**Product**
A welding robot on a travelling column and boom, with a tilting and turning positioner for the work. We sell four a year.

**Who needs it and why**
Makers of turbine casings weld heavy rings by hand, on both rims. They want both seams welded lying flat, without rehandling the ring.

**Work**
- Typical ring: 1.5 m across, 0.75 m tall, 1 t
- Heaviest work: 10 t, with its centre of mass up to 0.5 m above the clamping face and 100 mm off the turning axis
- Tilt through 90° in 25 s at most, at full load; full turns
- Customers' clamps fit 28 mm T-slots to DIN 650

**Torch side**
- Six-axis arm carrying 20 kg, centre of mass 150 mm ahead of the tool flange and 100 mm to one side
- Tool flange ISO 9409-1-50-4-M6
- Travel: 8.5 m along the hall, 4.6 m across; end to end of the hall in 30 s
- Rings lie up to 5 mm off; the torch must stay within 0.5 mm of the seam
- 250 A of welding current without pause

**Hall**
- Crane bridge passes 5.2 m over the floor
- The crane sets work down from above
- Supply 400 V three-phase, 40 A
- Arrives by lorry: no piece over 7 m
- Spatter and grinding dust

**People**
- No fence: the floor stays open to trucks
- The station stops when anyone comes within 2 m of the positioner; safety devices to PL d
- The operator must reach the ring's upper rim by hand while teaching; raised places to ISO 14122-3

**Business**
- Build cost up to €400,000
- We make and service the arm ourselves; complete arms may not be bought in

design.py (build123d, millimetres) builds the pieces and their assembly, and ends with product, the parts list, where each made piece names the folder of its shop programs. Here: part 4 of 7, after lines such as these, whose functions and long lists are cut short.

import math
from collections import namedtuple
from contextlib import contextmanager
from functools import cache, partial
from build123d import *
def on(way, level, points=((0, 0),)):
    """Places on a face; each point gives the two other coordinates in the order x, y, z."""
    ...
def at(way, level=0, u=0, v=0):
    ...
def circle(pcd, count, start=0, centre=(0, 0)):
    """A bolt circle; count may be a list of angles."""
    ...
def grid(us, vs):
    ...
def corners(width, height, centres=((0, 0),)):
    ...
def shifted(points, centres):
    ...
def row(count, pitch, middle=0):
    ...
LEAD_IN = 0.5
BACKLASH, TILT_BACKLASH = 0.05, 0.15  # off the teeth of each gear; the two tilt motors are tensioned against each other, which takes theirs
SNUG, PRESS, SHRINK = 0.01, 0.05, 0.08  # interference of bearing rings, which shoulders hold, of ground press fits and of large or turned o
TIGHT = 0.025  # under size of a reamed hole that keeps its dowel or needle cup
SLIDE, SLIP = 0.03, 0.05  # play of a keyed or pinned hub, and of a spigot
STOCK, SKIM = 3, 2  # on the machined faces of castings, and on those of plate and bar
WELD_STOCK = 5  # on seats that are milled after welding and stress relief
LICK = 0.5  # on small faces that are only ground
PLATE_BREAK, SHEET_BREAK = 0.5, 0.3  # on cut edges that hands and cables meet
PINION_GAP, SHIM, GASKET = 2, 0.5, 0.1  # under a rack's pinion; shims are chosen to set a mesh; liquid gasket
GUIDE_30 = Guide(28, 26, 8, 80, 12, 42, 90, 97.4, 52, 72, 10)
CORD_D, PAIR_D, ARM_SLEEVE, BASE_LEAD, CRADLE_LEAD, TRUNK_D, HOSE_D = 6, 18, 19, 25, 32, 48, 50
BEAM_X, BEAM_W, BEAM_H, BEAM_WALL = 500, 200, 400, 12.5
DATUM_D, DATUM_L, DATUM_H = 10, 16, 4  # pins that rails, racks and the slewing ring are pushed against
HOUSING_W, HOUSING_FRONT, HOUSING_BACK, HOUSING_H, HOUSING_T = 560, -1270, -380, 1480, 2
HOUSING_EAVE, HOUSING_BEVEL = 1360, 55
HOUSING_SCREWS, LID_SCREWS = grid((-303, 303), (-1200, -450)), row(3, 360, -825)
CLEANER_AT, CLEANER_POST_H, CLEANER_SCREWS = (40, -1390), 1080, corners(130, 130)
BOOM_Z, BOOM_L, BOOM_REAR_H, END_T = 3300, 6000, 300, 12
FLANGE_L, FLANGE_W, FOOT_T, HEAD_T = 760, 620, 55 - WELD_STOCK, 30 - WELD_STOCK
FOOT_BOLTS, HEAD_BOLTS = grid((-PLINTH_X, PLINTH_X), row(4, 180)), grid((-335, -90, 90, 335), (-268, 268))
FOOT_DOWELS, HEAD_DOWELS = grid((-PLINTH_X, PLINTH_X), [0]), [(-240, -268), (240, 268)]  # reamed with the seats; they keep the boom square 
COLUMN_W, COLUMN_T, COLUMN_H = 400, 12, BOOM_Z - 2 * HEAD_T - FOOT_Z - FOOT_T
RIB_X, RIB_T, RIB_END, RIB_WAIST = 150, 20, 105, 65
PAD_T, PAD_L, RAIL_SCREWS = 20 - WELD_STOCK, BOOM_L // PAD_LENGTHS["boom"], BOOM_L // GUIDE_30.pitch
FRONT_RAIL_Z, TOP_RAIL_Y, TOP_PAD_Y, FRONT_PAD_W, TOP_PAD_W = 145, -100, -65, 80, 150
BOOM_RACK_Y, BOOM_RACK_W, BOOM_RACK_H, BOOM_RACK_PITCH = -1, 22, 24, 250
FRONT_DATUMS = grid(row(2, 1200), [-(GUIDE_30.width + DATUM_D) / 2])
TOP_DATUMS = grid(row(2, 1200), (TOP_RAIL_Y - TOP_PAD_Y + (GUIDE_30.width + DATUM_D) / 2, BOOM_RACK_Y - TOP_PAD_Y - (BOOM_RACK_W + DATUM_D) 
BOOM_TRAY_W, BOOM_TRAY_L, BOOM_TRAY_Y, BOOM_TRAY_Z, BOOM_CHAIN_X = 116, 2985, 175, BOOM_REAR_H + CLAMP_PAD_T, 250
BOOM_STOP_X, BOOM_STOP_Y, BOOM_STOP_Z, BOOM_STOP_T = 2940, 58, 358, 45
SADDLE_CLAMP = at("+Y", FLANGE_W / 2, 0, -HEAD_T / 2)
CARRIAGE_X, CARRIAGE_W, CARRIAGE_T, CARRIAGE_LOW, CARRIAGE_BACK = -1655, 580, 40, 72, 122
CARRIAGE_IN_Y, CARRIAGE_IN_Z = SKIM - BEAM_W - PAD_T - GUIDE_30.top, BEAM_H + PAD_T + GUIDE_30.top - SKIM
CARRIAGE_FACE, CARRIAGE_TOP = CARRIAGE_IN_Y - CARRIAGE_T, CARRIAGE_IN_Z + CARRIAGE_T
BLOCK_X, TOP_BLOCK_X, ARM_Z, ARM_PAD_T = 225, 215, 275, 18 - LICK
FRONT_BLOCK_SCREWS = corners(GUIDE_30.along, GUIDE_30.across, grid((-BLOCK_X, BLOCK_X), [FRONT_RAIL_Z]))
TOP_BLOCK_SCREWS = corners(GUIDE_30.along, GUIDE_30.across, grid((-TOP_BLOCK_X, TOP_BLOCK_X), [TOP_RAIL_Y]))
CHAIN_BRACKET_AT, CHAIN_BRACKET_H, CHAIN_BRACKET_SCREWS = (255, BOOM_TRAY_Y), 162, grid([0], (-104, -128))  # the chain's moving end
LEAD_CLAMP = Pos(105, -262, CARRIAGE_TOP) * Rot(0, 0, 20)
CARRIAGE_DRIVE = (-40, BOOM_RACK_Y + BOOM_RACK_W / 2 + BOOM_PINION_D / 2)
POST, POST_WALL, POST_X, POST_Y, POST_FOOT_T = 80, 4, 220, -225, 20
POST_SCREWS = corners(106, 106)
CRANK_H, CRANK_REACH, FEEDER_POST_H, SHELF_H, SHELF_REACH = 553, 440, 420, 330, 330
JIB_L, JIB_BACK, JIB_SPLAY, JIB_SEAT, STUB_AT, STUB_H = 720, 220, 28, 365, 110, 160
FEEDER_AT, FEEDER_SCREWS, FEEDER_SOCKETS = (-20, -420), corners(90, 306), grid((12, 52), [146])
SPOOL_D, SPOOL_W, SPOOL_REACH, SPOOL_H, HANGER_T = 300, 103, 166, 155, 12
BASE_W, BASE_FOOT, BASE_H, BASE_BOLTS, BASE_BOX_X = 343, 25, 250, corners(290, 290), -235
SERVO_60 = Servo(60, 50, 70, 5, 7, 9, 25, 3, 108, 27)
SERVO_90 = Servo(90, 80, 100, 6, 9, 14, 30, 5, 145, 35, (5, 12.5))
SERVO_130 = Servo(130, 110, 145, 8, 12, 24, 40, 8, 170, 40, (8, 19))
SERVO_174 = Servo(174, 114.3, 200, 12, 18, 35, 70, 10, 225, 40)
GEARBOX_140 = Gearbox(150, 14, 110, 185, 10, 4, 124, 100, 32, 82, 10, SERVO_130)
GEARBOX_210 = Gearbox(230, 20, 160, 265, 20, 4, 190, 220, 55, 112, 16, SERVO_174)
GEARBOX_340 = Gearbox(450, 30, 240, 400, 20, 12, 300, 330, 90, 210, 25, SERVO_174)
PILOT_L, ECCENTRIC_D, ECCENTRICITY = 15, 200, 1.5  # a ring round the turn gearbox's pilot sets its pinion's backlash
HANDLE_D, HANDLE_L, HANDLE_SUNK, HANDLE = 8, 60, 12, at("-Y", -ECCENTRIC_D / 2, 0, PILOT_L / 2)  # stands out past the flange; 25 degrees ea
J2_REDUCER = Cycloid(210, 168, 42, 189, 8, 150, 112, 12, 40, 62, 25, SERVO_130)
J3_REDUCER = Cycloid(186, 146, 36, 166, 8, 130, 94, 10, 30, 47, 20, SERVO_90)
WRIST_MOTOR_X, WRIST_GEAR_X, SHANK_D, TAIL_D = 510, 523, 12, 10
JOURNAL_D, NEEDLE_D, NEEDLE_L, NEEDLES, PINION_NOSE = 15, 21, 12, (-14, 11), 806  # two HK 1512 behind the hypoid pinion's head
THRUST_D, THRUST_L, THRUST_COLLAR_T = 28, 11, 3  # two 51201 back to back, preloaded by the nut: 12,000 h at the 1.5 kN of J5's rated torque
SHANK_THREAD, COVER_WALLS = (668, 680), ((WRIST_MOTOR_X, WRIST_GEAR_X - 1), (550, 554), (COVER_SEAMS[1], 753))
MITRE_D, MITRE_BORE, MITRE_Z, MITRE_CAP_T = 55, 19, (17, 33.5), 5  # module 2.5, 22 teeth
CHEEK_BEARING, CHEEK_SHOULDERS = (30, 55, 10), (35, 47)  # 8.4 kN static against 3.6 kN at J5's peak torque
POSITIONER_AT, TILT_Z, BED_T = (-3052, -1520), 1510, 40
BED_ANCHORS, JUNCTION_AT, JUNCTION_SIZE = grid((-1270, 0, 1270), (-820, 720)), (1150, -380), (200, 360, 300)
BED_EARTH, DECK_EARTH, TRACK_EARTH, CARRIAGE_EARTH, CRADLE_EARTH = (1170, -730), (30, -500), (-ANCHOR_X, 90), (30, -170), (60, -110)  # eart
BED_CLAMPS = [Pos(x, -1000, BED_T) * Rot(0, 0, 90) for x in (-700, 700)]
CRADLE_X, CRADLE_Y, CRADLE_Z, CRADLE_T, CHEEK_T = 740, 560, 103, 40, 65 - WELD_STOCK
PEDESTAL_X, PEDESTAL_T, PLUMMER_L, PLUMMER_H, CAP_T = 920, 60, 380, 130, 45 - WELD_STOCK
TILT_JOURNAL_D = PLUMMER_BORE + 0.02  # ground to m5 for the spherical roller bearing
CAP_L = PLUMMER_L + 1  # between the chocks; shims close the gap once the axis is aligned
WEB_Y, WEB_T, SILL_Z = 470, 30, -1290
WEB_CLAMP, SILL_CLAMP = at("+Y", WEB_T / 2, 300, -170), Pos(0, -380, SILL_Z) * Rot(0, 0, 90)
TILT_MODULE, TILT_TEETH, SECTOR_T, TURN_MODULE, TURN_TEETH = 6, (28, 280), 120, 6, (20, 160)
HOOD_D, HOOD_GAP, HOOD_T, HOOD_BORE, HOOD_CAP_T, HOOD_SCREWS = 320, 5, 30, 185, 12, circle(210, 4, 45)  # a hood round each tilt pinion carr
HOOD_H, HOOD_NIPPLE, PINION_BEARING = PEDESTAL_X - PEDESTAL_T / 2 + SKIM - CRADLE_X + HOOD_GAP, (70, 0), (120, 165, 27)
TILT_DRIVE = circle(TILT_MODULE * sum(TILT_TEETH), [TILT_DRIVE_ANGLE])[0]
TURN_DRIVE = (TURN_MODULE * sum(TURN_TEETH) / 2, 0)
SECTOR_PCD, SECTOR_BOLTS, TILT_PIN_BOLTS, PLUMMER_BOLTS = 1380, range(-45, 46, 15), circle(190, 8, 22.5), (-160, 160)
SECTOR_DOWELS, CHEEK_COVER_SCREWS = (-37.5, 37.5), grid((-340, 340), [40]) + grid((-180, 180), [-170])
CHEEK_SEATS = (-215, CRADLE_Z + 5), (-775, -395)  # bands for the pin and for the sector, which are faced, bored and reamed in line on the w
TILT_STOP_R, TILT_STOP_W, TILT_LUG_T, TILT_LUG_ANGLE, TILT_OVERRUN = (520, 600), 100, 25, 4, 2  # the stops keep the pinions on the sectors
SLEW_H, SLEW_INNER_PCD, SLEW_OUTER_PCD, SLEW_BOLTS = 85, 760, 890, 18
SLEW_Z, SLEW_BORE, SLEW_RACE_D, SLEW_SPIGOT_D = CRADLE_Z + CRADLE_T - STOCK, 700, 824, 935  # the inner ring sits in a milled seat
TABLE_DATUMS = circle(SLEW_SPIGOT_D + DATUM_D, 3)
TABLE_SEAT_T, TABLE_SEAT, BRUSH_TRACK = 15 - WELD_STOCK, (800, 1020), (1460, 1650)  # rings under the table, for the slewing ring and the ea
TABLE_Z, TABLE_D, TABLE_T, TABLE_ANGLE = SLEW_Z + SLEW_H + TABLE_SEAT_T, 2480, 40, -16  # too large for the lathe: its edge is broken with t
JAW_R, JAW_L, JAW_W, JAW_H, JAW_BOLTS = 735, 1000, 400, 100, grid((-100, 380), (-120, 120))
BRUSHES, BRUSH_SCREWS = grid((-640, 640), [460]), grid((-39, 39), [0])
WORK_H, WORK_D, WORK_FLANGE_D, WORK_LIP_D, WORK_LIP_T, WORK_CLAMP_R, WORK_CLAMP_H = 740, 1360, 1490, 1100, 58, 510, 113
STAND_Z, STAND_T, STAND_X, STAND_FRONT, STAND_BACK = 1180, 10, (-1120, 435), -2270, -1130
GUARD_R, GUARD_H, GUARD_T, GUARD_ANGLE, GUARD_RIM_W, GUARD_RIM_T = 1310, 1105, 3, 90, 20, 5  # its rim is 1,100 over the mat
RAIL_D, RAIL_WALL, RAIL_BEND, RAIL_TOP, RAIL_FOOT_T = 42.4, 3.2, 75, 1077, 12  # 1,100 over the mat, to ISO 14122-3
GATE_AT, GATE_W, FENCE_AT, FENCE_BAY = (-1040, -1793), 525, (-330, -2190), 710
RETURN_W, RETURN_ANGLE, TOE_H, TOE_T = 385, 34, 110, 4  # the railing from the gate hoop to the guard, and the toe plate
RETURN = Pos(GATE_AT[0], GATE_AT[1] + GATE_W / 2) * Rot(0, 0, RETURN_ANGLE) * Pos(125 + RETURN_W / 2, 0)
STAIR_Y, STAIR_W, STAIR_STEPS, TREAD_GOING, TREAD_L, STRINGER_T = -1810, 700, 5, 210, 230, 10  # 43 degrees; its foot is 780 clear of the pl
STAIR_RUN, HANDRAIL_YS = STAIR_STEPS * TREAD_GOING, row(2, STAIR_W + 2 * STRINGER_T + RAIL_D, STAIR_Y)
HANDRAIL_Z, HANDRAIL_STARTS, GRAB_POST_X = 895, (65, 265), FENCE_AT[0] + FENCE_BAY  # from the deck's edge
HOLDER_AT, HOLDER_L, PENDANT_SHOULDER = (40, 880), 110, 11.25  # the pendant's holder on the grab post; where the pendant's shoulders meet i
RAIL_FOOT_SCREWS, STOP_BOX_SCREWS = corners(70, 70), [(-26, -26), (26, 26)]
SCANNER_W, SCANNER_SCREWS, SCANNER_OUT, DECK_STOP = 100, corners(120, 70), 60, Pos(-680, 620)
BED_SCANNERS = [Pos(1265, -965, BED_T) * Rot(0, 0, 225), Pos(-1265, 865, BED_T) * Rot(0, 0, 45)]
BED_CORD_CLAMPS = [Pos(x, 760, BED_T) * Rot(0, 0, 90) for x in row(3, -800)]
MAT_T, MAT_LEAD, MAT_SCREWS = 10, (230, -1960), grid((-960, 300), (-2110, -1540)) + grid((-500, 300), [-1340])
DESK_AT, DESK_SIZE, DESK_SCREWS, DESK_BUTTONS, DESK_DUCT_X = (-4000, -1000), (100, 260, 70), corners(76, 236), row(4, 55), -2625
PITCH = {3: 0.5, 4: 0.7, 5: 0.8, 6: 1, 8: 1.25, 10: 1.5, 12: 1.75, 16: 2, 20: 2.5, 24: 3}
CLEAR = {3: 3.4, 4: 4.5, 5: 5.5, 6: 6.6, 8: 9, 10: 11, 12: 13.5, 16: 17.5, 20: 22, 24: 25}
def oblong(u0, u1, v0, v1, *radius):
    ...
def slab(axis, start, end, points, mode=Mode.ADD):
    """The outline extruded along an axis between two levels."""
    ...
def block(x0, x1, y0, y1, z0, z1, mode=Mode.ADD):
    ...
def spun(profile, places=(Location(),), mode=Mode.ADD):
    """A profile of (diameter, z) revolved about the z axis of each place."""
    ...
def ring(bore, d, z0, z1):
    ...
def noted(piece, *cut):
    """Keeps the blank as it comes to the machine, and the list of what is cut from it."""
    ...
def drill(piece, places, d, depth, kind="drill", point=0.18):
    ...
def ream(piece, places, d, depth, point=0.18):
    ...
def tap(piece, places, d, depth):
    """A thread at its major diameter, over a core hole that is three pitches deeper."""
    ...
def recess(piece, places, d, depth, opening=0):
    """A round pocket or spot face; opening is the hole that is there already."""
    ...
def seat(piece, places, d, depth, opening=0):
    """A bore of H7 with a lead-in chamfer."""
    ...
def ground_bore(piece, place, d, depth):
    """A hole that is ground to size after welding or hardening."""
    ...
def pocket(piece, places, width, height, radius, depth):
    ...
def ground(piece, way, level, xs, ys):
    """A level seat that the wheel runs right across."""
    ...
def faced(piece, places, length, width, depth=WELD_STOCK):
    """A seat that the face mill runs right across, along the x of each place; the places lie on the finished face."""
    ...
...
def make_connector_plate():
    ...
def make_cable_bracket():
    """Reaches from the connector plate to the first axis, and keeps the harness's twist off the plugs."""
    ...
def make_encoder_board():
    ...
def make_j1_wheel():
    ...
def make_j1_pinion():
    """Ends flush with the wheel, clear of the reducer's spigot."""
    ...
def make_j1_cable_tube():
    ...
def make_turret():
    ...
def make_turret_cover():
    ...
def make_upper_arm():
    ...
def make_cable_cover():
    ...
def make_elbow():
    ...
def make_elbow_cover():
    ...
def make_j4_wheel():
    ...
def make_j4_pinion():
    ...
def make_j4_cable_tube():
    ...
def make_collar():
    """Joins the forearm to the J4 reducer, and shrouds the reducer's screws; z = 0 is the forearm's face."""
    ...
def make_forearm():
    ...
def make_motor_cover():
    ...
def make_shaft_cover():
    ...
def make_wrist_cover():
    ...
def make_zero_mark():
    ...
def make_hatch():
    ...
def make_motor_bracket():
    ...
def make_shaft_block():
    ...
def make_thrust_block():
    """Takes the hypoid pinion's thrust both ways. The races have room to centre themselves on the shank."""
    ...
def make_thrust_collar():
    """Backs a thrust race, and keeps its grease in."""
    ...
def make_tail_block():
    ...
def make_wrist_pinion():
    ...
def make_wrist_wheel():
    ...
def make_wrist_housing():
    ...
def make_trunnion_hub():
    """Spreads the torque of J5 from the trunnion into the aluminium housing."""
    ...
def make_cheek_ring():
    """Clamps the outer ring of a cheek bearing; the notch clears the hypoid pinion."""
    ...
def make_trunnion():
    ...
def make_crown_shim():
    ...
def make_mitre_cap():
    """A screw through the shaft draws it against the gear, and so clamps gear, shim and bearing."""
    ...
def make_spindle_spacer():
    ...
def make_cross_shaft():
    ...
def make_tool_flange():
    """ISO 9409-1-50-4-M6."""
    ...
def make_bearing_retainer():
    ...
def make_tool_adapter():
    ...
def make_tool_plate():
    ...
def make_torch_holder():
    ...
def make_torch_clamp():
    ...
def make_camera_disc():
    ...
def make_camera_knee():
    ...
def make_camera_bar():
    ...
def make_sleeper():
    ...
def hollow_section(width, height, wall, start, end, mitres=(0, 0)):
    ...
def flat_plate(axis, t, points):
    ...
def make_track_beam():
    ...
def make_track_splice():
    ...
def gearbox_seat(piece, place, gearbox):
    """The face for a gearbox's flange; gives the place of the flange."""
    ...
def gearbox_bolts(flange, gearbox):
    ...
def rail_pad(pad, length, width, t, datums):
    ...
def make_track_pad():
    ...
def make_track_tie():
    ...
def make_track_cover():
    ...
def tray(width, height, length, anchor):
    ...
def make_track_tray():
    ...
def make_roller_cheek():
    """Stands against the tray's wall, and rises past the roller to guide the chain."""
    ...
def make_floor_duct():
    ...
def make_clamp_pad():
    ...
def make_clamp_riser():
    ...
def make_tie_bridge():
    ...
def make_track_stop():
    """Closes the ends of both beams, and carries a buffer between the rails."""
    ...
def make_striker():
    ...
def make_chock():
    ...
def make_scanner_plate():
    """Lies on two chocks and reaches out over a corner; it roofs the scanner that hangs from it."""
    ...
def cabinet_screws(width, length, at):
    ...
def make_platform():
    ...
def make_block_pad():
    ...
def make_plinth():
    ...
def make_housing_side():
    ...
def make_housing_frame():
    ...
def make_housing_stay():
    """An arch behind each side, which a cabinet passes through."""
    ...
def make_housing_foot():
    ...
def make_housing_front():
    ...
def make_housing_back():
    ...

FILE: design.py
def make_housing_lid():
    x, top = HOUSING_W / 2 - HOUSING_BEVEL + HOUSING_T / 2, HOUSING_H - HOUSING_T / 2
    with BuildPart() as lid:
        stock = folded([(-x, top - 56), (-x, top), (x, top), (x, top - 56)], HOUSING_T, HOUSING_FRONT + 0.5, HOUSING_BACK - 0.5)
        holes(on("+X", HOUSING_W / 2, grid(LID_SCREWS, [HOUSING_H - 30])), CLEAR[5], HOUSING_W)
    return done(lid, **stock)


def make_cleaner_post():
    with BuildPart() as post:
        stock = box_tube("X", 100, 100, 5, 0, CLEANER_POST_H)
        pocket(post, on("+Z", 50, [(CLEANER_POST_H - 55, 20)]), 60, 30, 5, 6)
        recess(post, on("+Z", 50, [(CLEANER_POST_H - 170, -5)]), 30, 6)
    return done(post, **stock)


def post_flange(tapped):
    with BuildPart() as flange:
        slab("Z", 0, 12, square(160, 10))
        if tapped:
            tap(flange, on("+Z", 12, CLEANER_SCREWS), 8, 15)
        else:
            drill(flange, on("+Z", 12, CLEANER_SCREWS), CLEAR[8], 12)
    return done(flange)


def make_cleaner_foot():
    return post_flange(False)


def make_cleaner_cap():
    return post_flange(True)


# ---------------------------------------------------------------- column, boom and carriage

def column_flange(flange, way, low, high, opening=300):
    """A flange between two levels, with stock on the side that mates."""
    start, end = (low, high + WELD_STOCK) if way == "+Z" else (low - WELD_STOCK, high)
    slab("Z", start, end, oblong(*row(2, FLANGE_L), *row(2, FLANGE_W), 15))
    if opening:
        slab("Z", start, end, square(opening, 50), Mode.SUBTRACT)
    sunk_holes(flange, on(way, end if way == "+Z" else start, grid((-255, 255), row(3, 180))), end - start)
    faced(flange, on(way, high if way == "+Z" else low), FLANGE_L, FLANGE_W + 10)


def make_column_foot():
    with BuildPart() as foot:
        column_flange(foot, "-Z", 0, FOOT_T)
        drill(foot, on("-Z", 0, FOOT_BOLTS), CLEAR[20], FOOT_T)
        ream(foot, on("-Z", 0, FOOT_DOWELS), 20 + SLIDE, FOOT_T + 1)
    return done(foot)


def make_column_head():
    with BuildPart() as head:
        column_flange(head, "+Z", 0, HEAD_T)
        tap(head, on("+Z", HEAD_T, HEAD_BOLTS), 20, HEAD_T + 5)
        ream(head, on("+Z", HEAD_T, HEAD_DOWELS), 20 - TIGHT, HEAD_T + 1)
    return done(head)


def make_column_shell():
    x = (COLUMN_W - COLUMN_T) / 2
    with BuildPart() as shell:
        stock = folded([(-x, 0), (-x, x), (x, x), (x, 0)], COLUMN_T, 0, COLUMN_H)
        slab("Z", 100, COLUMN_W, oblong(-75, 75, 1845, 2045, 8), Mode.SUBTRACT)
    return done(shell, **stock)


def make_column_rib():
    with BuildPart() as rib:
        slab("X", *row(2, RIB_T), [(0, 0), (RIB_END, 0), (RIB_END, 620, 500), (RIB_WAIST, 1500, 900), (RIB_WAIST, 2120, 400), (RIB_END, COLUMN_H), (0, COLUMN_H)])
        edges = dressed(rib, both_sides(rib, Axis.X), PLATE_BREAK, lambda edge: edge.center().Y > RIB_WAIST - 1)
    return done(rib, **edges)


def make_column_diaphragm():
    with BuildPart() as diaphragm:
        slab("Z", 0, 12, square(COLUMN_W - 2 * COLUMN_T, 30))
        slab("Z", 0, 12, square(260, 50), Mode.SUBTRACT)
    return done(diaphragm)


def make_boom_saddle():
    """Its underside is the datum from which the rails' seats are milled."""
    with BuildPart() as saddle:
        column_flange(saddle, "-Z", -HEAD_T, 0, 0)
        drill(saddle, on("-Z", -HEAD_T, HEAD_BOLTS), CLEAR[20], HEAD_T)
        ream(saddle, on("-Z", -HEAD_T, HEAD_DOWELS), 20 + SLIDE, HEAD_T + 1)
        tap(saddle, clamp_screws(SADDLE_CLAMP, TRUNK_D), 6, 16)
    return done(saddle)


def make_boom_front_tube():
    return hollow_section(BEAM_W, BEAM_H, BEAM_WALL, END_T - BOOM_L / 2, BOOM_L / 2 - END_T)


def make_boom_rear_tube():
    return hollow_section(BEAM_W, BOOM_REAR_H, BEAM_WALL, END_T - BOOM_L / 2, BOOM_L / 2 - END_T)


def make_boom_end():
    with BuildPart() as end:
        slab("X", -END_T / 2, END_T / 2, [(-BEAM_W, 0, 25), (BEAM_W, 0, 25), (BEAM_W, BOOM_REAR_H, 25), (0, BOOM_REAR_H, 15), (0, BEAM_H, 25), (-BEAM_W, BEAM_H, 25)])
        slab("X", -END_T, END_T, oblong(-127, 127, 71, 222, 3), Mode.SUBTRACT)
        tap(end, on("-X", -END_T / 2, corners(274, 170, [(0, 147)])), 6, END_T + 2)
    return done(end)


def make_front_pad():
    with BuildPart() as pad:
        stock = rail_pad(pad, PAD_L, FRONT_PAD_W, PAD_T, FRONT_DATUMS)
        tap(pad, on("+Z", PAD_T, grid(row(PAD_L // GUIDE_30.pitch, GUIDE_30.pitch), [0])), 8, PAD_T + 3)
    return done(pad, **stock)


def make_top_pad():
    with BuildPart() as pad:
        stock = rail_pad(pad, PAD_L, TOP_PAD_W, PAD_T, TOP_DATUMS)
        tap(pad, on("+Z", PAD_T, grid(row(PAD_L // GUIDE_30.pitch, GUIDE_30.pitch), [TOP_RAIL_Y - TOP_PAD_Y])), 8, PAD_T + 3)
        tap(pad, on("+Z", PAD_T, grid(row(PAD_L // BOOM_RACK_PITCH, BOOM_RACK_PITCH), [BOOM_RACK_Y - TOP_PAD_Y])), 6, PAD_T + 2)
    return done(pad, **stock)


def make_boom_tray():
    return tray(BOOM_TRAY_W, 50, BOOM_TRAY_L, BOOM_CHAIN_X - BOOM_TRAY_L / 2)


def make_boom_stop():
    """Stands in the corner between the boom's two tubes."""
    with BuildPart() as stop:
        slab("X", -BOOM_STOP_T / 2, BOOM_STOP_T / 2, [(0, BOOM_REAR_H), (102, BOOM_REAR_H), (102, BEAM_H - 2, 25), (0, BEAM_H - 2)])
        tap(stop, on("+X", BOOM_STOP_T / 2, [(BOOM_STOP_Y, BOOM_STOP_Z)]), 12, BOOM_STOP_T + 4)
    return done(stop)


def make_carriage_front():
    edges = *row(2, CARRIAGE_W), CARRIAGE_LOW, CARRIAGE_IN_Z
    with BuildPart() as front:
        slab("Y", CARRIAGE_FACE, CARRIAGE_IN_Y, oblong(*edges, 12)[:2] + oblong(*edges)[2:])
        drill(front, on("-Y", CARRIAGE_FACE, corners(220, 220, [(0, ARM_Z)])), 6.6, CARRIAGE_T)
        tap(front, on("-Y", CARRIAGE_FACE, [(x, ARM_Z + z) for x, z in BASE_BOLTS]), 16, CARRIAGE_T + 4)
        counterbore(front, on("-Y", CARRIAGE_FACE, FRONT_BLOCK_SCREWS), 10, 12, CARRIAGE_T)
        pocket(front, on("+Y", CARRIAGE_IN_Y, grid((-BLOCK_X, BLOCK_X), [FRONT_RAIL_Z - 20])), 110, GUIDE_30.span + 40, 10, SKIM)  # open below; the upper edge rests on the blocks
    return done(front)


def make_carriage_top():
    with BuildPart() as top:
        slab("Z", CARRIAGE_IN_Z, CARRIAGE_TOP, oblong(-CARRIAGE_W / 2, CARRIAGE_W / 2, CARRIAGE_FACE, CARRIAGE_BACK))
        holes(on("+Z", CARRIAGE_TOP, [CARRIAGE_DRIVE]), GEARBOX_140.pilot - 2 * STOCK, CARRIAGE_T)
        drill(top, on("+Z", CARRIAGE_TOP, grid((-POST_X, POST_X), (POST_Y, 0))), 6.6, CARRIAGE_T)
        pocket(top, on("-Z", CARRIAGE_IN_Z, grid((-TOP_BLOCK_X, TOP_BLOCK_X), [TOP_RAIL_Y])), 110, GUIDE_30.span + 10, 10, SKIM)
        flange = gearbox_seat(top, at("+Z", CARRIAGE_TOP, *CARRIAGE_DRIVE), GEARBOX_140)
        seat(top, [flange], GEARBOX_140.pilot, PILOT_L + 1, GEARBOX_140.pilot - 2 * STOCK)
        tap(top, gearbox_bolts(flange, GEARBOX_140), GEARBOX_140.screw, 22)
        drill(top, on("+Z", CARRIAGE_TOP, TOP_BLOCK_SCREWS), CLEAR[10], CARRIAGE_T)
        tap(top, clamp_screws(LEAD_CLAMP, CRADLE_LEAD), 6, 16)
        tap(top, on("+Z", CARRIAGE_TOP, [CARRIAGE_EARTH, *shifted(CHAIN_BRACKET_SCREWS, [CHAIN_BRACKET_AT])]), 8, 20)
        tap(top, on("+Z", CARRIAGE_TOP, [(side * POST_X + x, POST_Y + y) for side in (-1, 1) for x, y in POST_SCREWS]), 10, 22)
    return done(top)


def make_chain_bracket():
    under, over = CHAIN_BRACKET_H, CHAIN_BRACKET_H + 25
    with BuildPart() as bracket:
        slab("X", -12.5, 12.5, [(-54, 0), (-140, 0), (-140, 20), (-86, 20, 5), (-86, over, 20), (40, over, 5), (40, under), (-54, under, 5)])
        drill(bracket, on("+Z", 20, CHAIN_BRACKET_SCREWS), CLEAR[8], 20)
    return done(bracket)


def make_arm_pad():
    side = BASE_W + 14
    with BuildPart() as pad:
        slab("Z", -ARM_PAD_T, LICK, square(side, 10))
        holes(on("+Z", LICK, BASE_BOLTS), CLEAR[16], ARM_PAD_T + LICK)
        ground(pad, "+Z", LICK, row(2, side), row(2, side))
    return done(pad)


def make_carriage_gusset():
    return flat_plate("X", 15, [(0, 0), (145, 0), (145, -8), (105, -36, 20), (45, -46, 30), (12, -190), (0, -190)])


def make_post_foot():
    with BuildPart() as foot:
        slab("Z", 0, POST_FOOT_T, square(136, 8))
        drill(foot, on("+Z", POST_FOOT_T, POST_SCREWS), CLEAR[10], POST_FOOT_T)
    return done(foot)


def make_crank_post():
    return hollow_section(POST, POST, POST_WALL, 0, CRANK_H, (0, -45))


def make_crank_arm():
    return hollow_section(POST, POST, POST_WALL, 0, CRANK_REACH, (45, 0))


def make_tube_cap():
    return flat_plate("X", POST_WALL, square(POST, 2 * POST_WALL))


def make_crank_gusset():
    return flat_plate("Y", 8, [(0, 0), (-390, 0), (-390, -20), (-95, -95, 110), (-20, -440), (0, -440)])


def make_post_tab():
    with BuildPart() as tab:
        slab("X", 0, 6, [(0, 20), (105, 20, 4), (105, 72, 4), (0, 72)])
        holes(on("+X", 6, grid((12, 82), [46])), CLEAR[8], 6)
    return done(tab)


def make_hoop_gusset():
    return flat_plate("Y", 8, [(0, 0), (0, 45), (-12, 45), (-70, 8), (-70, 0)])


def make_feeder_post():
    return hollow_section(POST, POST, POST_WALL, 0, FEEDER_POST_H)


def make_shelf_arm():
    return hollow_section(POST, POST, POST_WALL, 0, SHELF_REACH)


def make_feeder_shelf():
    with BuildPart() as shelf:
        slab("Z", 0, 12, oblong(-85, 85, -180, 235, 10))
        tap(shelf, on("+Z", 12, FEEDER_SCREWS), 8, 15)
    return done(shelf)


def make_spool_hanger():
    with BuildPart() as hanger:
        slab("X", 0, HANGER_T, [(30, -45), (30, 45), (-SPOOL_REACH - 35, 32, 25), (-SPOOL_REACH - 35, -32, 25)])
        tap(hanger, on("+X", HANGER_T, [(-SPOOL_REACH, 0)]), 12, HANGER_T + 4)
    return done(hanger)


def make_jib():
    return hollow_section(POST, POST, POST_WALL, -JIB_BACK, JIB_L - JIB_BACK, (0, 35))


def make_jib_gusset():
    return flat_plate("Y", 8, [(60, 0), (420, 0), (420, -18), (190, -76), (60, -76)])


def make_jib_plate():
    with BuildPart() as plate:
        slab("Z", 0, 12, oblong(-85, 85, -52, 52, 5))
        holes(on("+Z", 12, [(64, 0)]), 13, 12)
    return done(plate)


def make_jib_stub():
    return hollow_section(POST, POST, POST_WALL, 0, STUB_H)


def make_hose_hoop():
    with BuildPart() as hoop:
        stock = bent_tube([(0, -36, 0), (0, -36, 200), (0, 36, 200), (0, 36, 0)], 24, 12, 3)
    return done(hoop, **stock)


# ---------------------------------------------------------------- positioner

def make_positioner_bed():
    with BuildPart() as bed:
        slab("Z", 0, BED_T, oblong(-1350, 1350, -1050, 950, 80))
        slab("Z", 0, BED_T, oblong(-700, 700, -700, 600, 120), Mode.SUBTRACT)
        edges = dressed(bed, both_sides(bed), PLATE_BREAK)
        drill(bed, on("+Z", BED_T, BED_ANCHORS), CLEAR[20], BED_T)
        tap(bed, on("+Z", BED_T, cabinet_screws(*JUNCTION_SIZE[:2], JUNCTION_AT) + [BED_EARTH]), 8, 20)
        tap(bed, [scanner * place for scanner in BED_SCANNERS for place in on("+Z", 0, SCANNER_SCREWS)], 8, 20)
        tap(bed, [screw for place in BED_CLAMPS for screw in clamp_screws(place, PAIR_D)] + [screw for place in BED_CORD_CLAMPS for screw in clamp_screws(place, CORD_D)], 6, 16)
    return done(bed, **edges)


def make_pedestal():
    """Its back is cut away, so that the tilted table clears it until the stops meet. Either face takes the gearbox."""
    floor, top, rough = BED_T - TILT_Z, -PLUMMER_H - CAP_T, GEARBOX_340.pilot - 2 * STOCK
    with BuildPart() as pedestal:
        slab("X", -PEDESTAL_T / 2, PEDESTAL_T / 2, [(-950, floor), (140, floor), (140, top - 150), (PLUMMER_L / 2, top), (-260, top), (-880, -440, 80)])
        holes(on("+X", PEDESTAL_T / 2, [TILT_DRIVE]), rough, PEDESTAL_T)
        slab("X", -PEDESTAL_T, PEDESTAL_T, oblong(-680, -130, SILL_Z, -950, 100), Mode.SUBTRACT)
        edges = dressed(pedestal, both_sides(pedestal, Axis.X), PLATE_BREAK, lambda edge: not edge.is_closed)
        drill(pedestal, on("+X", PEDESTAL_T / 2, [*grid((-820, 20), (-1350, -960)), (20, -400), (-330, -400)]), 6.6, PEDESTAL_T)
        for way, x in zip(("-X", "+X"), row(2, PEDESTAL_T)):
            flange = gearbox_seat(pedestal, at(way, x, *TILT_DRIVE), GEARBOX_340)
        ground_bore(pedestal, flange, GEARBOX_340.pilot, PEDESTAL_T)
        tap(pedestal, gearbox_bolts(flange, GEARBOX_340), GEARBOX_340.screw, PEDESTAL_T + 1)
        tap(pedestal, clamp_screws(SILL_CLAMP, CRADLE_LEAD), 6, 16)
    return done(pedestal, **edges)


def make_pinion_hood():
    """Shuts both nips of a tilt mesh; y points away from the sector."""
    inside, mouth = GEARBOX_340.pilot + 4, TILT_MODULE * (1 - TILT_TEETH[0] / 2)
    with BuildPart() as hood:
        spun(ring(inside, HOOD_D, 0, HOOD_H))
        block(-HOOD_D, HOOD_D, -HOOD_D, mouth, 0, HOOD_H, Mode.SUBTRACT)
    return done(hood)


def make_hood_end():
    """Bored in line with the gearbox's seat, so that the pinion lies between two bearings and bears on its whole width."""
    with BuildPart() as end:
        spun(ring(HOOD_BORE - 2 * STOCK, HOOD_D, 0, HOOD_T))
        block(-HOOD_D, HOOD_D, -HOOD_D, -115, 0, HOOD_T, Mode.SUBTRACT)
        ground_bore(end, at("+Z", HOOD_T), HOOD_BORE, HOOD_T + 1)
        tap(end, on("+Z", HOOD_T, HOOD_SCREWS), 8, 16)
    return done(end)


def make_hood_cap():
    """Takes the bearing's outer ring with its rollers on the bench, and slides with them over the inner ring on the fitted pinion, whose rib keeps them in."""
    d, step = PINION_BEARING[1] - SNUG, HOOD_T - PINION_BEARING[2]
    outside, socket = barrel(228, -HOOD_CAP_T, 0) + barrel(HOOD_BORE - SLIDE, -LEAD_IN, HOOD_T)[1:], [(24, 0), (d - 10, 0), (d - 10, step), (d, step), *bored(d, step, HOOD_T)[2:]]
    with BuildPart() as cap:
        stock = turned(outside)
        spun([(0, 0), *socket[1:], (0, HOOD_T)], mode=Mode.SUBTRACT)
        drill(cap, on("-Z", -HOOD_CAP_T, HOOD_SCREWS), CLEAR[8], HOOD_CAP_T)
        tap(cap, on("-Z", -HOOD_CAP_T, [HOOD_NIPPLE]), 6, HOOD_CAP_T + 2)
    return done(cap, **stock, socket=socket)


def make_eccentric_ring():
    rough = GEARBOX_210.pilot - 2 * SKIM
    with BuildPart() as eccentric:
        stock = turned(barrel(ECCENTRIC_D - 3 * SLIP, 0, PILOT_L), bored(rough, 0, PILOT_L))
        seat(eccentric, on("+Z", PILOT_L, [(0, -ECCENTRICITY)]), GEARBOX_210.pilot, PILOT_L + LEAD_IN, rough)
        drill(eccentric, on("+Z", PILOT_L, circle(ECCENTRIC_D - 16, 4, 45)), 6.6, PILOT_L)  # hold it on the mill
        ream(eccentric, [HANDLE], HANDLE_D - TIGHT, HANDLE_SUNK)
    return done(eccentric, **stock)


def make_pedestal_rib():
    return flat_plate("Y", 30, [(0, 0), (380, 0), (380, 60), (25, 1250), (0, 1250)])


def make_pedestal_cap():
    with BuildPart() as cap:
        stock = flat_bar(CAP_L, 110, CAP_T + WELD_STOCK)
        faced(cap, on("+Z", CAP_T), CAP_L, 120)  # in one setting with the gearbox's seat
        tap(cap, on("+Z", CAP_T, grid(PLUMMER_BOLTS, [0])), 20, CAP_T + 5)
    return done(cap, **stock)


def make_cradle_plate():
    """Its cut ends stand back from the cheeks' faced seats, clear of the tilt pins' flanges."""
    with BuildPart() as plate:
        slab("Z", 0, CRADLE_T, oblong(WELD_STOCK - CRADLE_X, CRADLE_X - WELD_STOCK, -CRADLE_Y, CRADLE_Y, 20))
        holes(on("+Z", CRADLE_T), 640, CRADLE_T)
        holes(on("+Z", CRADLE_T, [TURN_DRIVE]), GEARBOX_210.pilot + 2 * STOCK, CRADLE_T)
        drill(plate, on("+Z", CRADLE_T, grid((-560, -200, 200, 560), (-410, 410))), 6.6, CRADLE_T)
        ring_seat(plate, on("+Z", CRADLE_T), SLEW_BORE - 10, SLEW_RACE_D, STOCK)
        flange = gearbox_seat(plate, at("-Z", 0, *TURN_DRIVE), GEARBOX_210)
        seat(plate, on("-Z", SKIM, [(TURN_DRIVE[0], ECCENTRICITY)]), ECCENTRIC_D, PILOT_L, GEARBOX_210.pilot)
        pocket(plate, on("-Z", 0, [(TURN_DRIVE[0], -125)]), 140, 110, 10, PILOT_L)  # the eccentric ring's handle swings in it
        drill(plate, on("-Z", 0, circle(SLEW_INNER_PCD, SLEW_BOLTS, 10)), CLEAR[16], CRADLE_T)
        tap(plate, gearbox_bolts(flange, GEARBOX_210), GEARBOX_210.screw, CRADLE_T + 3)
        tap(plate, on("+Z", CRADLE_T, shifted(BRUSH_SCREWS, BRUSHES)), 8, 20)
    return done(plate)


def make_cradle_cheek():
    with BuildPart() as cheek:
        slab("X", -CHEEK_T, WELD_STOCK, [(-540, CRADLE_Z), (-590, -490, 40), (-310, -705, 300), (0, -775, 300), (310, -705, 300), (590, -490, 40), (540, CRADLE_Z)])
        slab("X", -CHEEK_T, WELD_STOCK, oblong(-300, 300, -520, -240, 100), Mode.SUBTRACT)
        drill(cheek, on("+X", WELD_STOCK, grid((-520, -350, 350, 520), (-240, -365))), 6.6, CHEEK_T + WELD_STOCK)
        for low, high in CHEEK_SEATS:
            faced(cheek, on("+X", 0, [(0, (low + high) / 2)]), 1200, high - low)
        ream(cheek, on("+X", 0), 40, CHEEK_T + 1)
        ream(cheek, on("+X", 0, circle(SECTOR_PCD, [a - 90 for a in SECTOR_DOWELS])), 20 - TIGHT, 29.2, 0.3)
        drill(cheek, on("+X", 0, circle(SECTOR_PCD, [a - 90 for a in SECTOR_BOLTS])), CLEAR[20], CHEEK_T)
        tap(cheek, on("+X", 0, TILT_PIN_BOLTS), 20, 40)
        tap(cheek, on("+X", 0, CHEEK_COVER_SCREWS), 8, 20)
    return done(cheek)


def make_cheek_cover():
    with BuildPart() as cover:
        slab("X", 0, 2, [(-430, 65, 3), (-200, -200, 10), (200, -200, 10), (430, 65, 3)])
        holes(on("+X", 2), 250, 2)
        holes(on("+X", 2, CHEEK_COVER_SCREWS), CLEAR[8], 2)
    return done(cover)


def make_cradle_web():
    with BuildPart() as web:
        slab("Y", -WEB_T / 2, WEB_T / 2, oblong(CHEEK_T - CRADLE_X, CRADLE_X - CHEEK_T, -200, CRADLE_Z))
        slab("Y", -WEB_T / 2, WEB_T / 2, oblong(230, 450, -60, 50, 40), Mode.SUBTRACT)
        tap(web, clamp_screws(WEB_CLAMP, CRADLE_LEAD), 6, 16)
        tap(web, on("+Y", WEB_T / 2, [CRADLE_EARTH]), 8, 20)
    return done(web)


def make_tilt_stop():
    return flat_plate("X", TILT_STOP_R[1] - TILT_STOP_R[0], oblong(-TILT_STOP_W / 2, TILT_STOP_W / 2, WELD_STOCK, PEDESTAL_X - PEDESTAL_T / 2 - CRADLE_X - 4))


def make_tilt_lug():
    return flat_plate("Z", TILT_LUG_T, circle(2 * TILT_STOP_R[0], (TILT_LUG_ANGLE, -TILT_LUG_ANGLE)) + circle(2 * TILT_STOP_R[1], (-TILT_LUG_ANGLE, TILT_LUG_ANGLE)))


def make_tilt_pin():
    journal = PEDESTAL_X - CRADLE_X
    with BuildPart() as pin:
        stock = turned([(38, -25), (40 - SLIP, -24), (40 - SLIP, 0), *barrel(240, 0, 30, 1), (140, 30), (130, 35), (130, journal - 30), (TILT_JOURNAL_D, journal - 30), (TILT_JOURNAL_D, journal + 32), (96, journal + 36)])
        drill(pin, on("+Z", 30, TILT_PIN_BOLTS), CLEAR[20], 31)
    return done(pin, **stock)


def make_tilt_sector():
    dowels = on("-Z", 0, circle(SECTOR_PCD, SECTOR_DOWELS))
    with BuildPart() as sector:
        spun(ring(1260, TILT_MODULE * (TILT_TEETH[1] + 2), 0, SECTOR_T))
        slab("Z", 0, SECTOR_T, [(0, 0), (1000, -1200), (1000, 1200)], Mode.INTERSECT)
        tap(sector, on("-Z", 0, circle(SECTOR_PCD, SECTOR_BOLTS)), 20, 45)
        drill(sector, dowels, 19.8, 32, "blind", 0.3)
        for place in dowels:
            ground_bore(sector, place, 20, 30.2)
        gear = teeth(TILT_MODULE, TILT_TEETH[1], 0, SECTOR_T, 40, TILT_BACKLASH)
    return done(sector, gear=gear)


def make_tilt_pinion():
    d, root, end = PINION_BEARING[0] + PRESS, SECTOR_T + HOOD_GAP, SECTOR_T + HOOD_GAP + PINION_BEARING[2]
    return keyed_pinion(TILT_MODULE, TILT_TEETH[0], SECTOR_T, GEARBOX_340, journal=[(134, SECTOR_T), (134, root), (d, root), (d, end - 1), (d - 2, end)], backlash=TILT_BACKLASH)


def make_turn_pinion():
    return keyed_pinion(TURN_MODULE, TURN_TEETH[0], 62, GEARBOX_210)


def jaw_places():
    return [Rot(0, 0, angle) * Pos(JAW_R, 0, TABLE_T) for angle in range(0, 360, 90)]


def make_table():
    with BuildPart() as table:
        spun(ring(0, TABLE_D, 0, TABLE_T))
        edges = dressed(table, both_sides(table), PLATE_BREAK)
        tap(table, on("-Z", 0, circle(SLEW_OUTER_PCD, SLEW_BOLTS, 10)), 16, 25)
        drill(table, [jaw * Pos(*p) for jaw in jaw_places() for p in JAW_BOLTS], CLEAR[20], TABLE_T)
        ream(table, on("+Z", TABLE_T), 40, TABLE_T + 1)
    return done(table, **edges)


def make_table_seat():
    d, rough = TABLE_SEAT[1], -TABLE_SEAT_T - WELD_STOCK
    with BuildPart() as pad:
        spun(ring(*TABLE_SEAT, rough, 0))
        sunk_holes(pad, on("-Z", rough, circle(d - 30, 12, 15)), -rough)
        faced(pad, on("-Z", -TABLE_SEAT_T), d, d + 10)
        ream(pad, on("-Z", -TABLE_SEAT_T, TABLE_DATUMS), DATUM_D - TIGHT, TABLE_SEAT_T + 1)
        drill(pad, on("-Z", -TABLE_SEAT_T, circle(SLEW_OUTER_PCD, SLEW_BOLTS, 10)), CLEAR[16], TABLE_SEAT_T)
    return done(pad)


def make_brush_track():
    """One half of the ring."""
    (bore, d), rough = BRUSH_TRACK, -TABLE_SEAT_T - WELD_STOCK
    with BuildPart() as pad:
        spun(ring(bore, d, rough, 0))
        block(-d, d, -d, 0, rough, 0, Mode.SUBTRACT)
        sunk_holes(pad, on("-Z", rough, circle(bore + 30, row(9, 22, 90))), -rough)
        faced(pad, on("-Z", -TABLE_SEAT_T, [(0, d / 4)]), d, d / 2 + 10)
    return done(pad)


def make_centre_pin():
    with BuildPart() as pin:
        stock = turned([(38, -35), (40 + SHRINK, -32), (40 + SHRINK, 0), *barrel(55, 0, 140, 2)])
    return done(pin, **stock, first=-1)


def make_clamping_beam():
    """T-slot 28 to DIN 650. Top and underside stay free of paint: they carry the welding current."""
    half = [(-JAW_L / 2, JAW_W / 2 - 110), (400 - JAW_L / 2, JAW_W / 2), (JAW_L / 2 - 10, JAW_W / 2), (JAW_L / 2, JAW_W / 2 - 90)]
    with BuildPart() as beam:
        slab("Z", 0, JAW_H, half + [(x, -y) for x, y in half[::-1]])
        tap(beam, on("-Z", 0, JAW_BOLTS), 20, 36)
        drill(beam, on("+Z", JAW_H, JAW_BOLTS), 6.6, 58)
        pocket(beam, on("+Z", JAW_H), JAW_L + 40, 28, 10, 48)
        noted(beam, "tee", on("+Z", JAW_H), 46, 48, (JAW_L, 20, 28))
        block(-JAW_L, JAW_L, -23, 23, JAW_H - 48, JAW_H - 28, Mode.SUBTRACT)
        underside, *_, top = beam.faces().filter_by(Axis.Z).group_by(Axis.Z)
        edges = dressed(beam, [*underside, *top], PLATE_BREAK, GeomType.LINE)
    return done(beam, **edges)


def make_work_clamp():
    with BuildPart() as strap:
        slab("Y", -50, 50, [(-90, 0), (-55, 0), (-55, WORK_LIP_T, 8), (80, WORK_LIP_T), (80, WORK_LIP_T + 25), (40, WORK_CLAMP_H), (-90, WORK_CLAMP_H, 10)])
        drill(strap, on("+Z", WORK_CLAMP_H), CLEAR[20], WORK_CLAMP_H - WORK_LIP_T + 1)
    return done(strap)


# ---------------------------------------------------------------- operator's stand

def railing_feet():
    gate = [(GATE_AT[0], GATE_AT[1] + y) for y in row(2, GATE_W)]
    back = [tuple((RETURN * Pos(x, 0)).position)[:2] for x in row(2, RETURN_W)]
    return gate + back + [(FENCE_AT[0] + x, FENCE_AT[1]) for x in row(3, FENCE_BAY)] + [(GRAB_POST_X, HANDRAIL_YS[1])]


def make_stand_deck():
    """Ends at the railings all round; a narrow ledge carries the guard's ends."""
    left, right = STAND_X
    with BuildPart() as deck:
        spun(ring(0, 2 * GUARD_R + 80, -STAND_T, 0))
        slab("Z", -STAND_T, 0, [(0, 0), *circle(4 * GUARD_R, row(2, GUARD_ANGLE + 1, 270))], Mode.INTERSECT)
        slab("Z", -STAND_T, 0, [(left, STAND_FRONT, 20), (right, STAND_FRONT), (right, STAND_BACK), (-600, STAND_BACK), (left, -1480, 20)])
        holes(on("+Z", 0), 2 * GUARD_R - 20, STAND_T)
        holes(on("+Z", 0, [MAT_LEAD]), 24, STAND_T)
        edges = dressed(deck, both_sides(deck), PLATE_BREAK)
        tap(deck, on("+Z", 0, MAT_SCREWS), 5, STAND_T + 2)
        tap(deck, on("+Z", 0, shifted(RAIL_FOOT_SCREWS, railing_feet())), 8, STAND_T + 3)
    return done(deck, **edges)


def make_toe_plate():
    left, front = STAND_X[0] + 12, STAND_FRONT + 12
    with BuildPart() as toe:
        stock = folded([(STAND_X[1], front), (left, front), (left, -1488), (-660, -1186)], TOE_T, -TOE_H, 0)
        edges = dressed(toe, toe.faces().group_by(Axis.Y)[0], SHEET_BREAK)
    return done(toe, **stock, **edges)


def make_stand_beam():
    return hollow_section(POST, POST, POST_WALL, STAND_X[0] + 10, STAND_X[1] - 10)


def make_stand_leg():
    return hollow_section(POST, POST, POST_WALL, 0, STAND_Z - STAND_T - POST - 12)


def make_stand_foot():
    with BuildPart() as foot:
        slab("Z", 0, 12, oblong(-60, 60, -60, 120, 10))
        holes(on("+Z", 12, [(0, 85)]), CLEAR[20], 12)
    return done(foot)


def make_guard():
    with BuildPart() as guard:
        with BuildSketch(Plane.XZ):
            with Locations((GUARD_R, 0)):
                Rectangle(GUARD_T, GUARD_H, align=Align.MIN)
        revolve(axis=Axis.Z, revolution_arc=GUARD_ANGLE)
    return done(guard)


def make_guard_rim():
    with BuildPart() as rim:
        with BuildSketch(Plane.XZ):
            with Locations((GUARD_R, 0)):
                Rectangle(GUARD_RIM_W, GUARD_RIM_T, align=Align.MIN)
        revolve(axis=Axis.Z, revolution_arc=GUARD_ANGLE)
        edges = dressed(rim, both_sides(rim), PLATE_BREAK)
    return done(rim, **edges)


def hand_rail(points):
    with BuildPart() as rail:
        stock = bent_tube([(x, 0, z) for x, z in points], RAIL_BEND, RAIL_D, RAIL_WALL)
    return done(rail, **stock)


def hoop_rail(width):
    return hand_rail([(-width / 2, 0), (-width / 2, RAIL_TOP), (width / 2, RAIL_TOP), (width / 2, 0)])


def make_gate_hoop():
    return hoop_rail(GATE_W)

def make_return_hoop():
    return hoop_rail(RETURN_W)


def make_fence_hoop():
    return hoop_rail(2 * FENCE_BAY)


def stair_hoop(start):
    """Its corners, about the deck's edge; both legs lie against a stringer."""
    fall, end = STAND_Z / (STAIR_RUN + TREAD_GOING), STAIR_RUN - 20
    return [(start, -start * fall - 180), (start, HANDRAIL_Z - start * fall), (end, HANDRAIL_Z - end * fall), (end, -end * fall - 180)]


def make_outer_stair_rail():
    return hand_rail(stair_hoop(HANDRAIL_STARTS[0]))


def make_stair_rail():
    return hand_rail(stair_hoop(HANDRAIL_STARTS[1]))


def make_grab_post():
    with BuildPart() as post:
        spun(ring(RAIL_D - 2 * RAIL_WALL, RAIL_D, 0, RAIL_TOP), on("+X", 0))
    return done(post, **{"axis": "X", "section": {"type": "tube", "d": RAIL_D, "wall": RAIL_WALL}, "from": 0, "to": RAIL_TOP})


def make_post_cap():
    return make_round(*ring(0, RAIL_D, 0, 4))


def make_pendant_holder():
    """A channel round the pendant's narrow half. The pendant's shoulders rest on the upper edges, and its cable leaves below."""
    with BuildPart() as holder:
        stock = folded([(-45, 65), (-77, 65), (-77, 1), (77, 1), (77, 65), (45, 65)], 2, -HOLDER_L, 0)
        edges = dressed(holder, both_sides(holder, Axis.Y), SHEET_BREAK)
    return done(holder, **stock, **edges)


def coped_tube(length, ends):
    """Along x between the axes of the tubes that it meets, coped with a hole saw."""
    start, end = (8 if 0 in ends else 0), length - 8
    with BuildPart() as tube:
        spun(ring(RAIL_D - 2 * RAIL_WALL, RAIL_D, start, end), on("+X", 0))
        drill(tube, on("+Z", RAIL_D / 2 + 1, grid(ends, [0])), RAIL_D + 0.1, RAIL_D + 2)
    return done(tube, **{"axis": "X", "section": {"type": "tube", "d": RAIL_D, "wall": RAIL_WALL}, "from": start, "to": end})


def make_gate_rail():
    return coped_tube(GATE_W, (0, GATE_W))


def make_return_rail():
    return coped_tube(RETURN_W, (0, RETURN_W))


def make_stair_knee_rail():
    length = STAND_X[1] + HANDRAIL_STARTS[1] - GRAB_POST_X
    return coped_tube(length, (0, length))


def make_fence_rail():
    return coped_tube(FENCE_BAY, (0, FENCE_BAY))


def make_fence_post():
    return coped_tube(RAIL_TOP, (RAIL_TOP,))


def make_railing_foot():
    with BuildPart() as foot:
        slab("Z", 0, RAIL_FOOT_T, square(100, 12))
        drill(foot, on("+Z", RAIL_FOOT_T, [(0, 0), *RAIL_FOOT_SCREWS]), CLEAR[8], RAIL_FOOT_T)
    return done(foot)


def make_stop_plate():
    with BuildPart() as plate:
        slab("Z", 0, 6, square(80, 6))
        tap(plate, on("+Z", 6, STOP_BOX_SCREWS), 4, 8)
    return done(plate)


def make_desk_plate():
    with BuildPart() as plate:
        slab("Z", -6, 0, oblong(*row(2, DESK_SIZE[0]), *row(2, DESK_SIZE[1]), 8))
        tap(plate, on("+Z", 0, DESK_SCREWS), 4, 8)
    return done(plate)


def make_stringer():
    with BuildPart() as stringer:
        slab("Y", *row(2, STRINGER_T), [(-270, STAND_Z - STAND_T), (STAIR_RUN - 75, 0), (STAIR_RUN + 35, 0), (STAIR_RUN + 35, 200), (45, STAND_Z - STAND_T)])
        edges = dressed(stringer, both_sides(stringer, Axis.Y), PLATE_BREAK)
    return done(stringer, **edges)


def make_tread():
    with BuildPart() as tread:
        stock = folded([(2 - TREAD_L, -40), (2 - TREAD_L, -2), (-2, -2), (-2, -40)], 4, -STAIR_W / 2, STAIR_W / 2)
    return done(tread, **stock)


# ---------------------------------------------------------------- list of pieces

PIECES = {}
STEEL, ALUMINIUM = "mild steel S235", "aluminium 6061-T6"
GREY, ORANGE, YELLOW, DARK, BLACK, RED = "#5b6472 paint", "#f24e12 paint", "#f4d324 paint", "#3a3d40 paint", "#1b1b1d paint", "#b3151b paint"


def made(material, finish, *makers):
    for make in makers:
        folder = make.__name__.removeprefix("make_")
        PIECES[folder.replace("_", " ").capitalize()] = make, {"folder": folder, "material": material, "finish": finish}


def bought(title, *parts, material="steel", **words):
    """Each part of the unit: its name, finish and grams."""
    for name, finish, grams, make, *sizes in parts:
        PIECES[name] = partial(make, *sizes), {"bought": title, "material": material, "finish": finish, "grams": grams, **words}


def thread(male, d, pitch, start, end):
    return [{"male": male, "d": d, "pitch": pitch, "from": list(start), "to": list(end)}]


def standard(name, title, make, *sizes):
    PIECES[name] = partial(make, *sizes), {"bought": title}
    return name


made(STEEL, GREY, make_sleeper, make_track_beam, make_track_splice, make_track_tie, make_roller_cheek, make_track_cover, make_track_tray, make_floor_duct, make_clamp_pad, make_track_stop, make_chock, make_tie_bridge,
     make_scanner_plate, make_desk_plate,
     make_housing_side, make_housing_frame, make_housing_stay, make_housing_foot, make_housing_front, make_housing_back, make_housing_lid, make_cleaner_post, make_cleaner_foot, make_cleaner_cap,
     make_column_foot, make_column_head, make_column_shell, make_column_rib, make_column_diaphragm, make_boom_saddle, make_boom_front_tube, make_boom_rear_tube,
     make_boom_end, make_boom_tray, make_boom_stop, make_post_foot, make_crank_post, make_crank_arm, make_crank_gusset, make_tube_cap, make_post_tab, make_hoop_gusset,
     make_feeder_post, make_shelf_arm, make_feeder_shelf, make_spool_hanger, make_jib, make_jib_gusset, make_jib_plate, make_jib_stub,
     make_positioner_bed, make_pedestal, make_pedestal_rib, make_pedestal_cap, make_cradle_plate, make_cradle_cheek, make_cradle_web, make_tilt_stop, make_tilt_lug, make_pinion_hood, make_hood_end,
     make_stand_deck, make_stand_beam, make_stand_leg, make_stand_foot, make_stringer, make_tread)
made(STEEL, ORANGE, make_platform, make_striker, make_plinth, make_clamp_riser, make_chain_bracket, make_carriage_front, make_carriage_top, make_carriage_gusset, make_arm_pad,
     make_guard, make_gate_hoop, make_gate_rail, make_fence_hoop, make_fence_rail, make_fence_post, make_stair_rail, make_railing_foot, make_stop_plate,
     make_return_hoop, make_return_rail, make_outer_stair_rail, make_stair_knee_rail, make_grab_post, make_post_cap, make_toe_plate, make_guard_rim, make_pendant_holder)
made(STEEL, "#e8b010 paint", make_clamping_beam)
made(STEEL, "#d8d8d2 paint", make_hose_hoop)
made(STEEL, DARK, make_connector_plate, make_cable_bracket)
made(STEEL, BLACK, make_j2_crush_link, make_j3_crush_link)
made("structural steel S355", DARK, make_j1_stop)
made(STEEL, YELLOW, make_cable_cover)
made(STEEL, "steel", make_table, make_table_seat, make_brush_track, make_block_pad, make_cheek_cover, make_track_pad, make_front_pad, make_top_pad, make_shaft_block, make_thrust_block, make_tail_block, make_cheek_ring, make_crown_shim)
made("structural steel S355", "steel", make_work_clamp, make_mitre_cap)
made("steel C45", "steel", make_tilt_pin, make_centre_pin, make_tilt_sector, make_j1_cable_tube, make_j4_cable_tube, make_eccentric_ring, make_hood_cap, make_spindle_spacer, make_thrust_collar)
made("steel C45", "blackened steel", make_j2_pressure_ring, make_j3_pressure_ring)
made("alloy steel 42CrMo4", "blackened steel", make_stop_dog)
made("alloy steel 42CrMo4", "steel", make_j1_wheel, make_j1_pinion, make_j4_wheel, make_j4_pinion, make_wrist_pinion, make_wrist_wheel, make_tilt_pinion, make_turn_pinion,
     make_trunnion, make_trunnion_hub, make_cross_shaft, make_tool_flange)
made("ductile iron", DARK, make_base)
made("ductile iron", YELLOW, make_turret)
made("aluminium A356", YELLOW, make_upper_arm, make_elbow, make_forearm, make_wrist_housing)
made("PA12", YELLOW, make_turret_cover, make_elbow_cover, make_motor_cover, make_shaft_cover, make_wrist_cover)
made(ALUMINIUM, YELLOW, make_collar, make_hatch)
made(ALUMINIUM, "aluminium", make_zero_mark, make_motor_bracket, make_bearing_retainer, make_tool_adapter, make_tool_plate,
     make_torch_holder, make_torch_clamp, make_camera_disc, make_camera_knee, make_camera_bar)
made("FR4", "green", make_encoder_board)

for size, rating, grams in ((SERVO_60, "0.5 kW 1.2 N m", 1700), (SERVO_90, "1 kW 4 N m", 5300), (SERVO_130, "2.5 kW 12 N m", 13000), (SERVO_174, "4.5 kW 22 N m", 29000)):
    bought(f"AC servo motor 200 V {rating}, {size.frame} flange, with shaft seal, 24 V brake and absolute encoder", (f"Motor {size.frame} stator", BLACK, 0.72 * grams, make_servo_case, size),
           (f"Motor {size.frame} rotor", "steel", 0.24 * grams, make_servo_rotor, size), (f"Motor {size.frame} encoder", BLACK if size is SERVO_90 else RED, 0.04 * grams, make_encoder, size))
GEARBOXES = {"Carriage": (GEARBOX_140, 15, 9000), "Track": (GEARBOX_210, 35, 44000), "Turn": (GEARBOX_210, 200, 48000), "Tilt": (GEARBOX_340, 300, 170000)}
for name, (size, ratio, grams) in GEARBOXES.items():
    bought(f"planetary gearbox, {size.frame} flange, {ratio} to 1", (f"{name} gearbox case", BLACK, 0.72 * grams, make_gearbox_case, size),
           (f"{name} gearbox output", "steel", 0.27 * grams, make_gearbox_output, size),
           (f"{name} gearbox input", "steel", 6 * size.motor.reach, make_input_hub, size.motor, size.motor.shaft + 16, size.motor.reach + 25))
CYCLOIDS = {"J2": (J2_REDUCER, 161, 1225, 12000), "J3": (J3_REDUCER, 141, 600, 8400)}
for name, (size, ratio, torque, grams) in CYCLOIDS.items():
    bought(f"cycloidal reducer with main bearings, {ratio} to 1, {torque} N m", (f"{name} reducer case", BLACK, 0.3 * grams, make_cycloid_case, size),
           (f"{name} reducer output", "steel", 0.66 * grams, make_cycloid_output, size), (f"{name} reducer input", "steel", 0.04 * grams, make_input_gear, size))
J1_RATIO, J4_RATIO, HYPOIDS = 41, 50, {"J5": 60, "J6": 40}
bought(f"hollow cycloidal reducer with main bearings, {J1_RATIO} to 1, 1470 N m", ("J1 reducer case", BLACK, 14500, make_j1_case), ("J1 reducer output", BLACK, 16500, make_j1_output),
       ("J1 reducer input", "steel", 2400, make_j1_input))
bought(f"strain wave gearbox with a hollow shaft and output bearing for 580 N m of tilt, {J4_RATIO} to 1, 76 N m", ("J4 reducer case", "steel", 3060, make_wave_housing), ("J4 reducer output", "steel", 900, make_wave_output),
       ("J4 wave generator", "steel", 400, make_wave_input))
for name, ratio in HYPOIDS.items():
    title = f"hypoid reducer set, hardened and lapped, {ratio} to 1"
    bought(title, (f"{name} hypoid pinion", "steel", 260, make_hypoid_pinion), threads=thread(True, SHANK_D, 1, *[(0, 0, z) for z in SHANK_THREAD[::-1]]))
    bought(title, (f"{name} hypoid crown", "steel", 250, make_hypoid_crown))
bought("spiral mitre gears of a right-angle gearbox, module 2.5, 22 teeth, matched set, carburised, 1 to 1", ("Driving mitre", "steel", 150, make_mitre), ("Driven mitre", "steel", 150, make_mitre))
bought("parallel key DIN 6885 B 6 x 6 x 12", ("Mitre key", "steel", 3.4, make_mitre_key))
for name, sizes in (("Mitre shim", (MITRE_BORE, 26)), ("Pinion shim", (SHANK_D, 18))):
    bought("shim ring DIN 988 {} x {} x 0.5".format(*sizes), (name, "steel", 0.8, make_round, *ring(sizes[0] + SLIP, sizes[1], 0, SHIM)))
for name, sizes, grams in (("Cheek bearing", CHEEK_BEARING, 120), ("Cross shaft bearing", (20, 36, 8), 40), ("Flange bearing", (40, 65, 10), 150)):
    bought("crossed roller bearing {} x {} x {}, sealed".format(*sizes), (f"{name} inner", "steel", 0.45 * grams, make_race, *sizes, True), (f"{name} outer", "steel", 0.55 * grams, make_race, *sizes, False))
bought("separable cylindrical roller bearing NJ 2924, {} x {} x {}, clearance C3 (0.085 to 0.125), 187 kN".format(*PINION_BEARING),
       ("Pinion bearing inner", "steel", 600, make_roller_ring, True), ("Pinion bearing outer", "steel", 1150, make_roller_ring, False))
bought("drawn cup needle bearing HK 1512, 15 x 21 x 12, greased, 7.9 kN", ("Shaft bearing", "steel", 11, make_round, *ring(JOURNAL_D + SLIDE, NEEDLE_D + SNUG, *row(2, NEEDLE_L))))
bought("thrust ball bearing 51201, 12 x 28 x 11, greased, 13.3 kN", ("Thrust bearing", "steel", 21, make_round, *ring(SHANK_D + 2, THRUST_D, 0, THRUST_L - 3)),
       ("Thrust bearing washer", "steel", 12, make_round, *ring(SHANK_D, THRUST_D, THRUST_L - 3, THRUST_L)))
bought("drawn cup needle bearing HK 1014, 10 x 14 x 14, sealed", ("Tail bearing", "steel", 6, make_round, *ring(TAIL_D + SLIDE, 14 + SNUG, -7, 7)))
bought("shaft sealing ring G 15 x 21 x 3", ("Pinion seal", "black rubber", 1.3, make_round, (NEEDLE_D, 0), (NEEDLE_D, 3), (16, 3), (JOURNAL_D, 2), (17, 0)), material="rubber NBR")
bought("grease nipple DIN 71412 A M6", ("Grease nipple", "steel", 3, make_grease_nipple), threads=thread(True, 6, PITCH[6], (0, 0, 0), (0, 0, -5.5)))
standard("Grease plug", "ISO4026 M6x6", make_set_screw, 6, 6)
standard("Pinion nut", "ISO4035 M12x1", make_nut, SHANK_D, 18, 6)
standard("Washer M5", "ISO7089 M5", make_round, *ring(5.3, 10, 0, 1))
standard("Nut M10", "ISO4032 M10", make_nut, 10, 16, 8.4)
bought("slotted spring pin ISO 8752 4 x 20, heavy duty, 11.24 kN", ("Spring pin", "oiled spring steel", 1.172, make_spring_pin_pin), material="spring steel")
bought("shaft circlip DIN 471 30 x 1.5, groove 28.6 x 1.6", ("Circlip", "blackened steel", 3.3, make_circlip), material="spring steel")
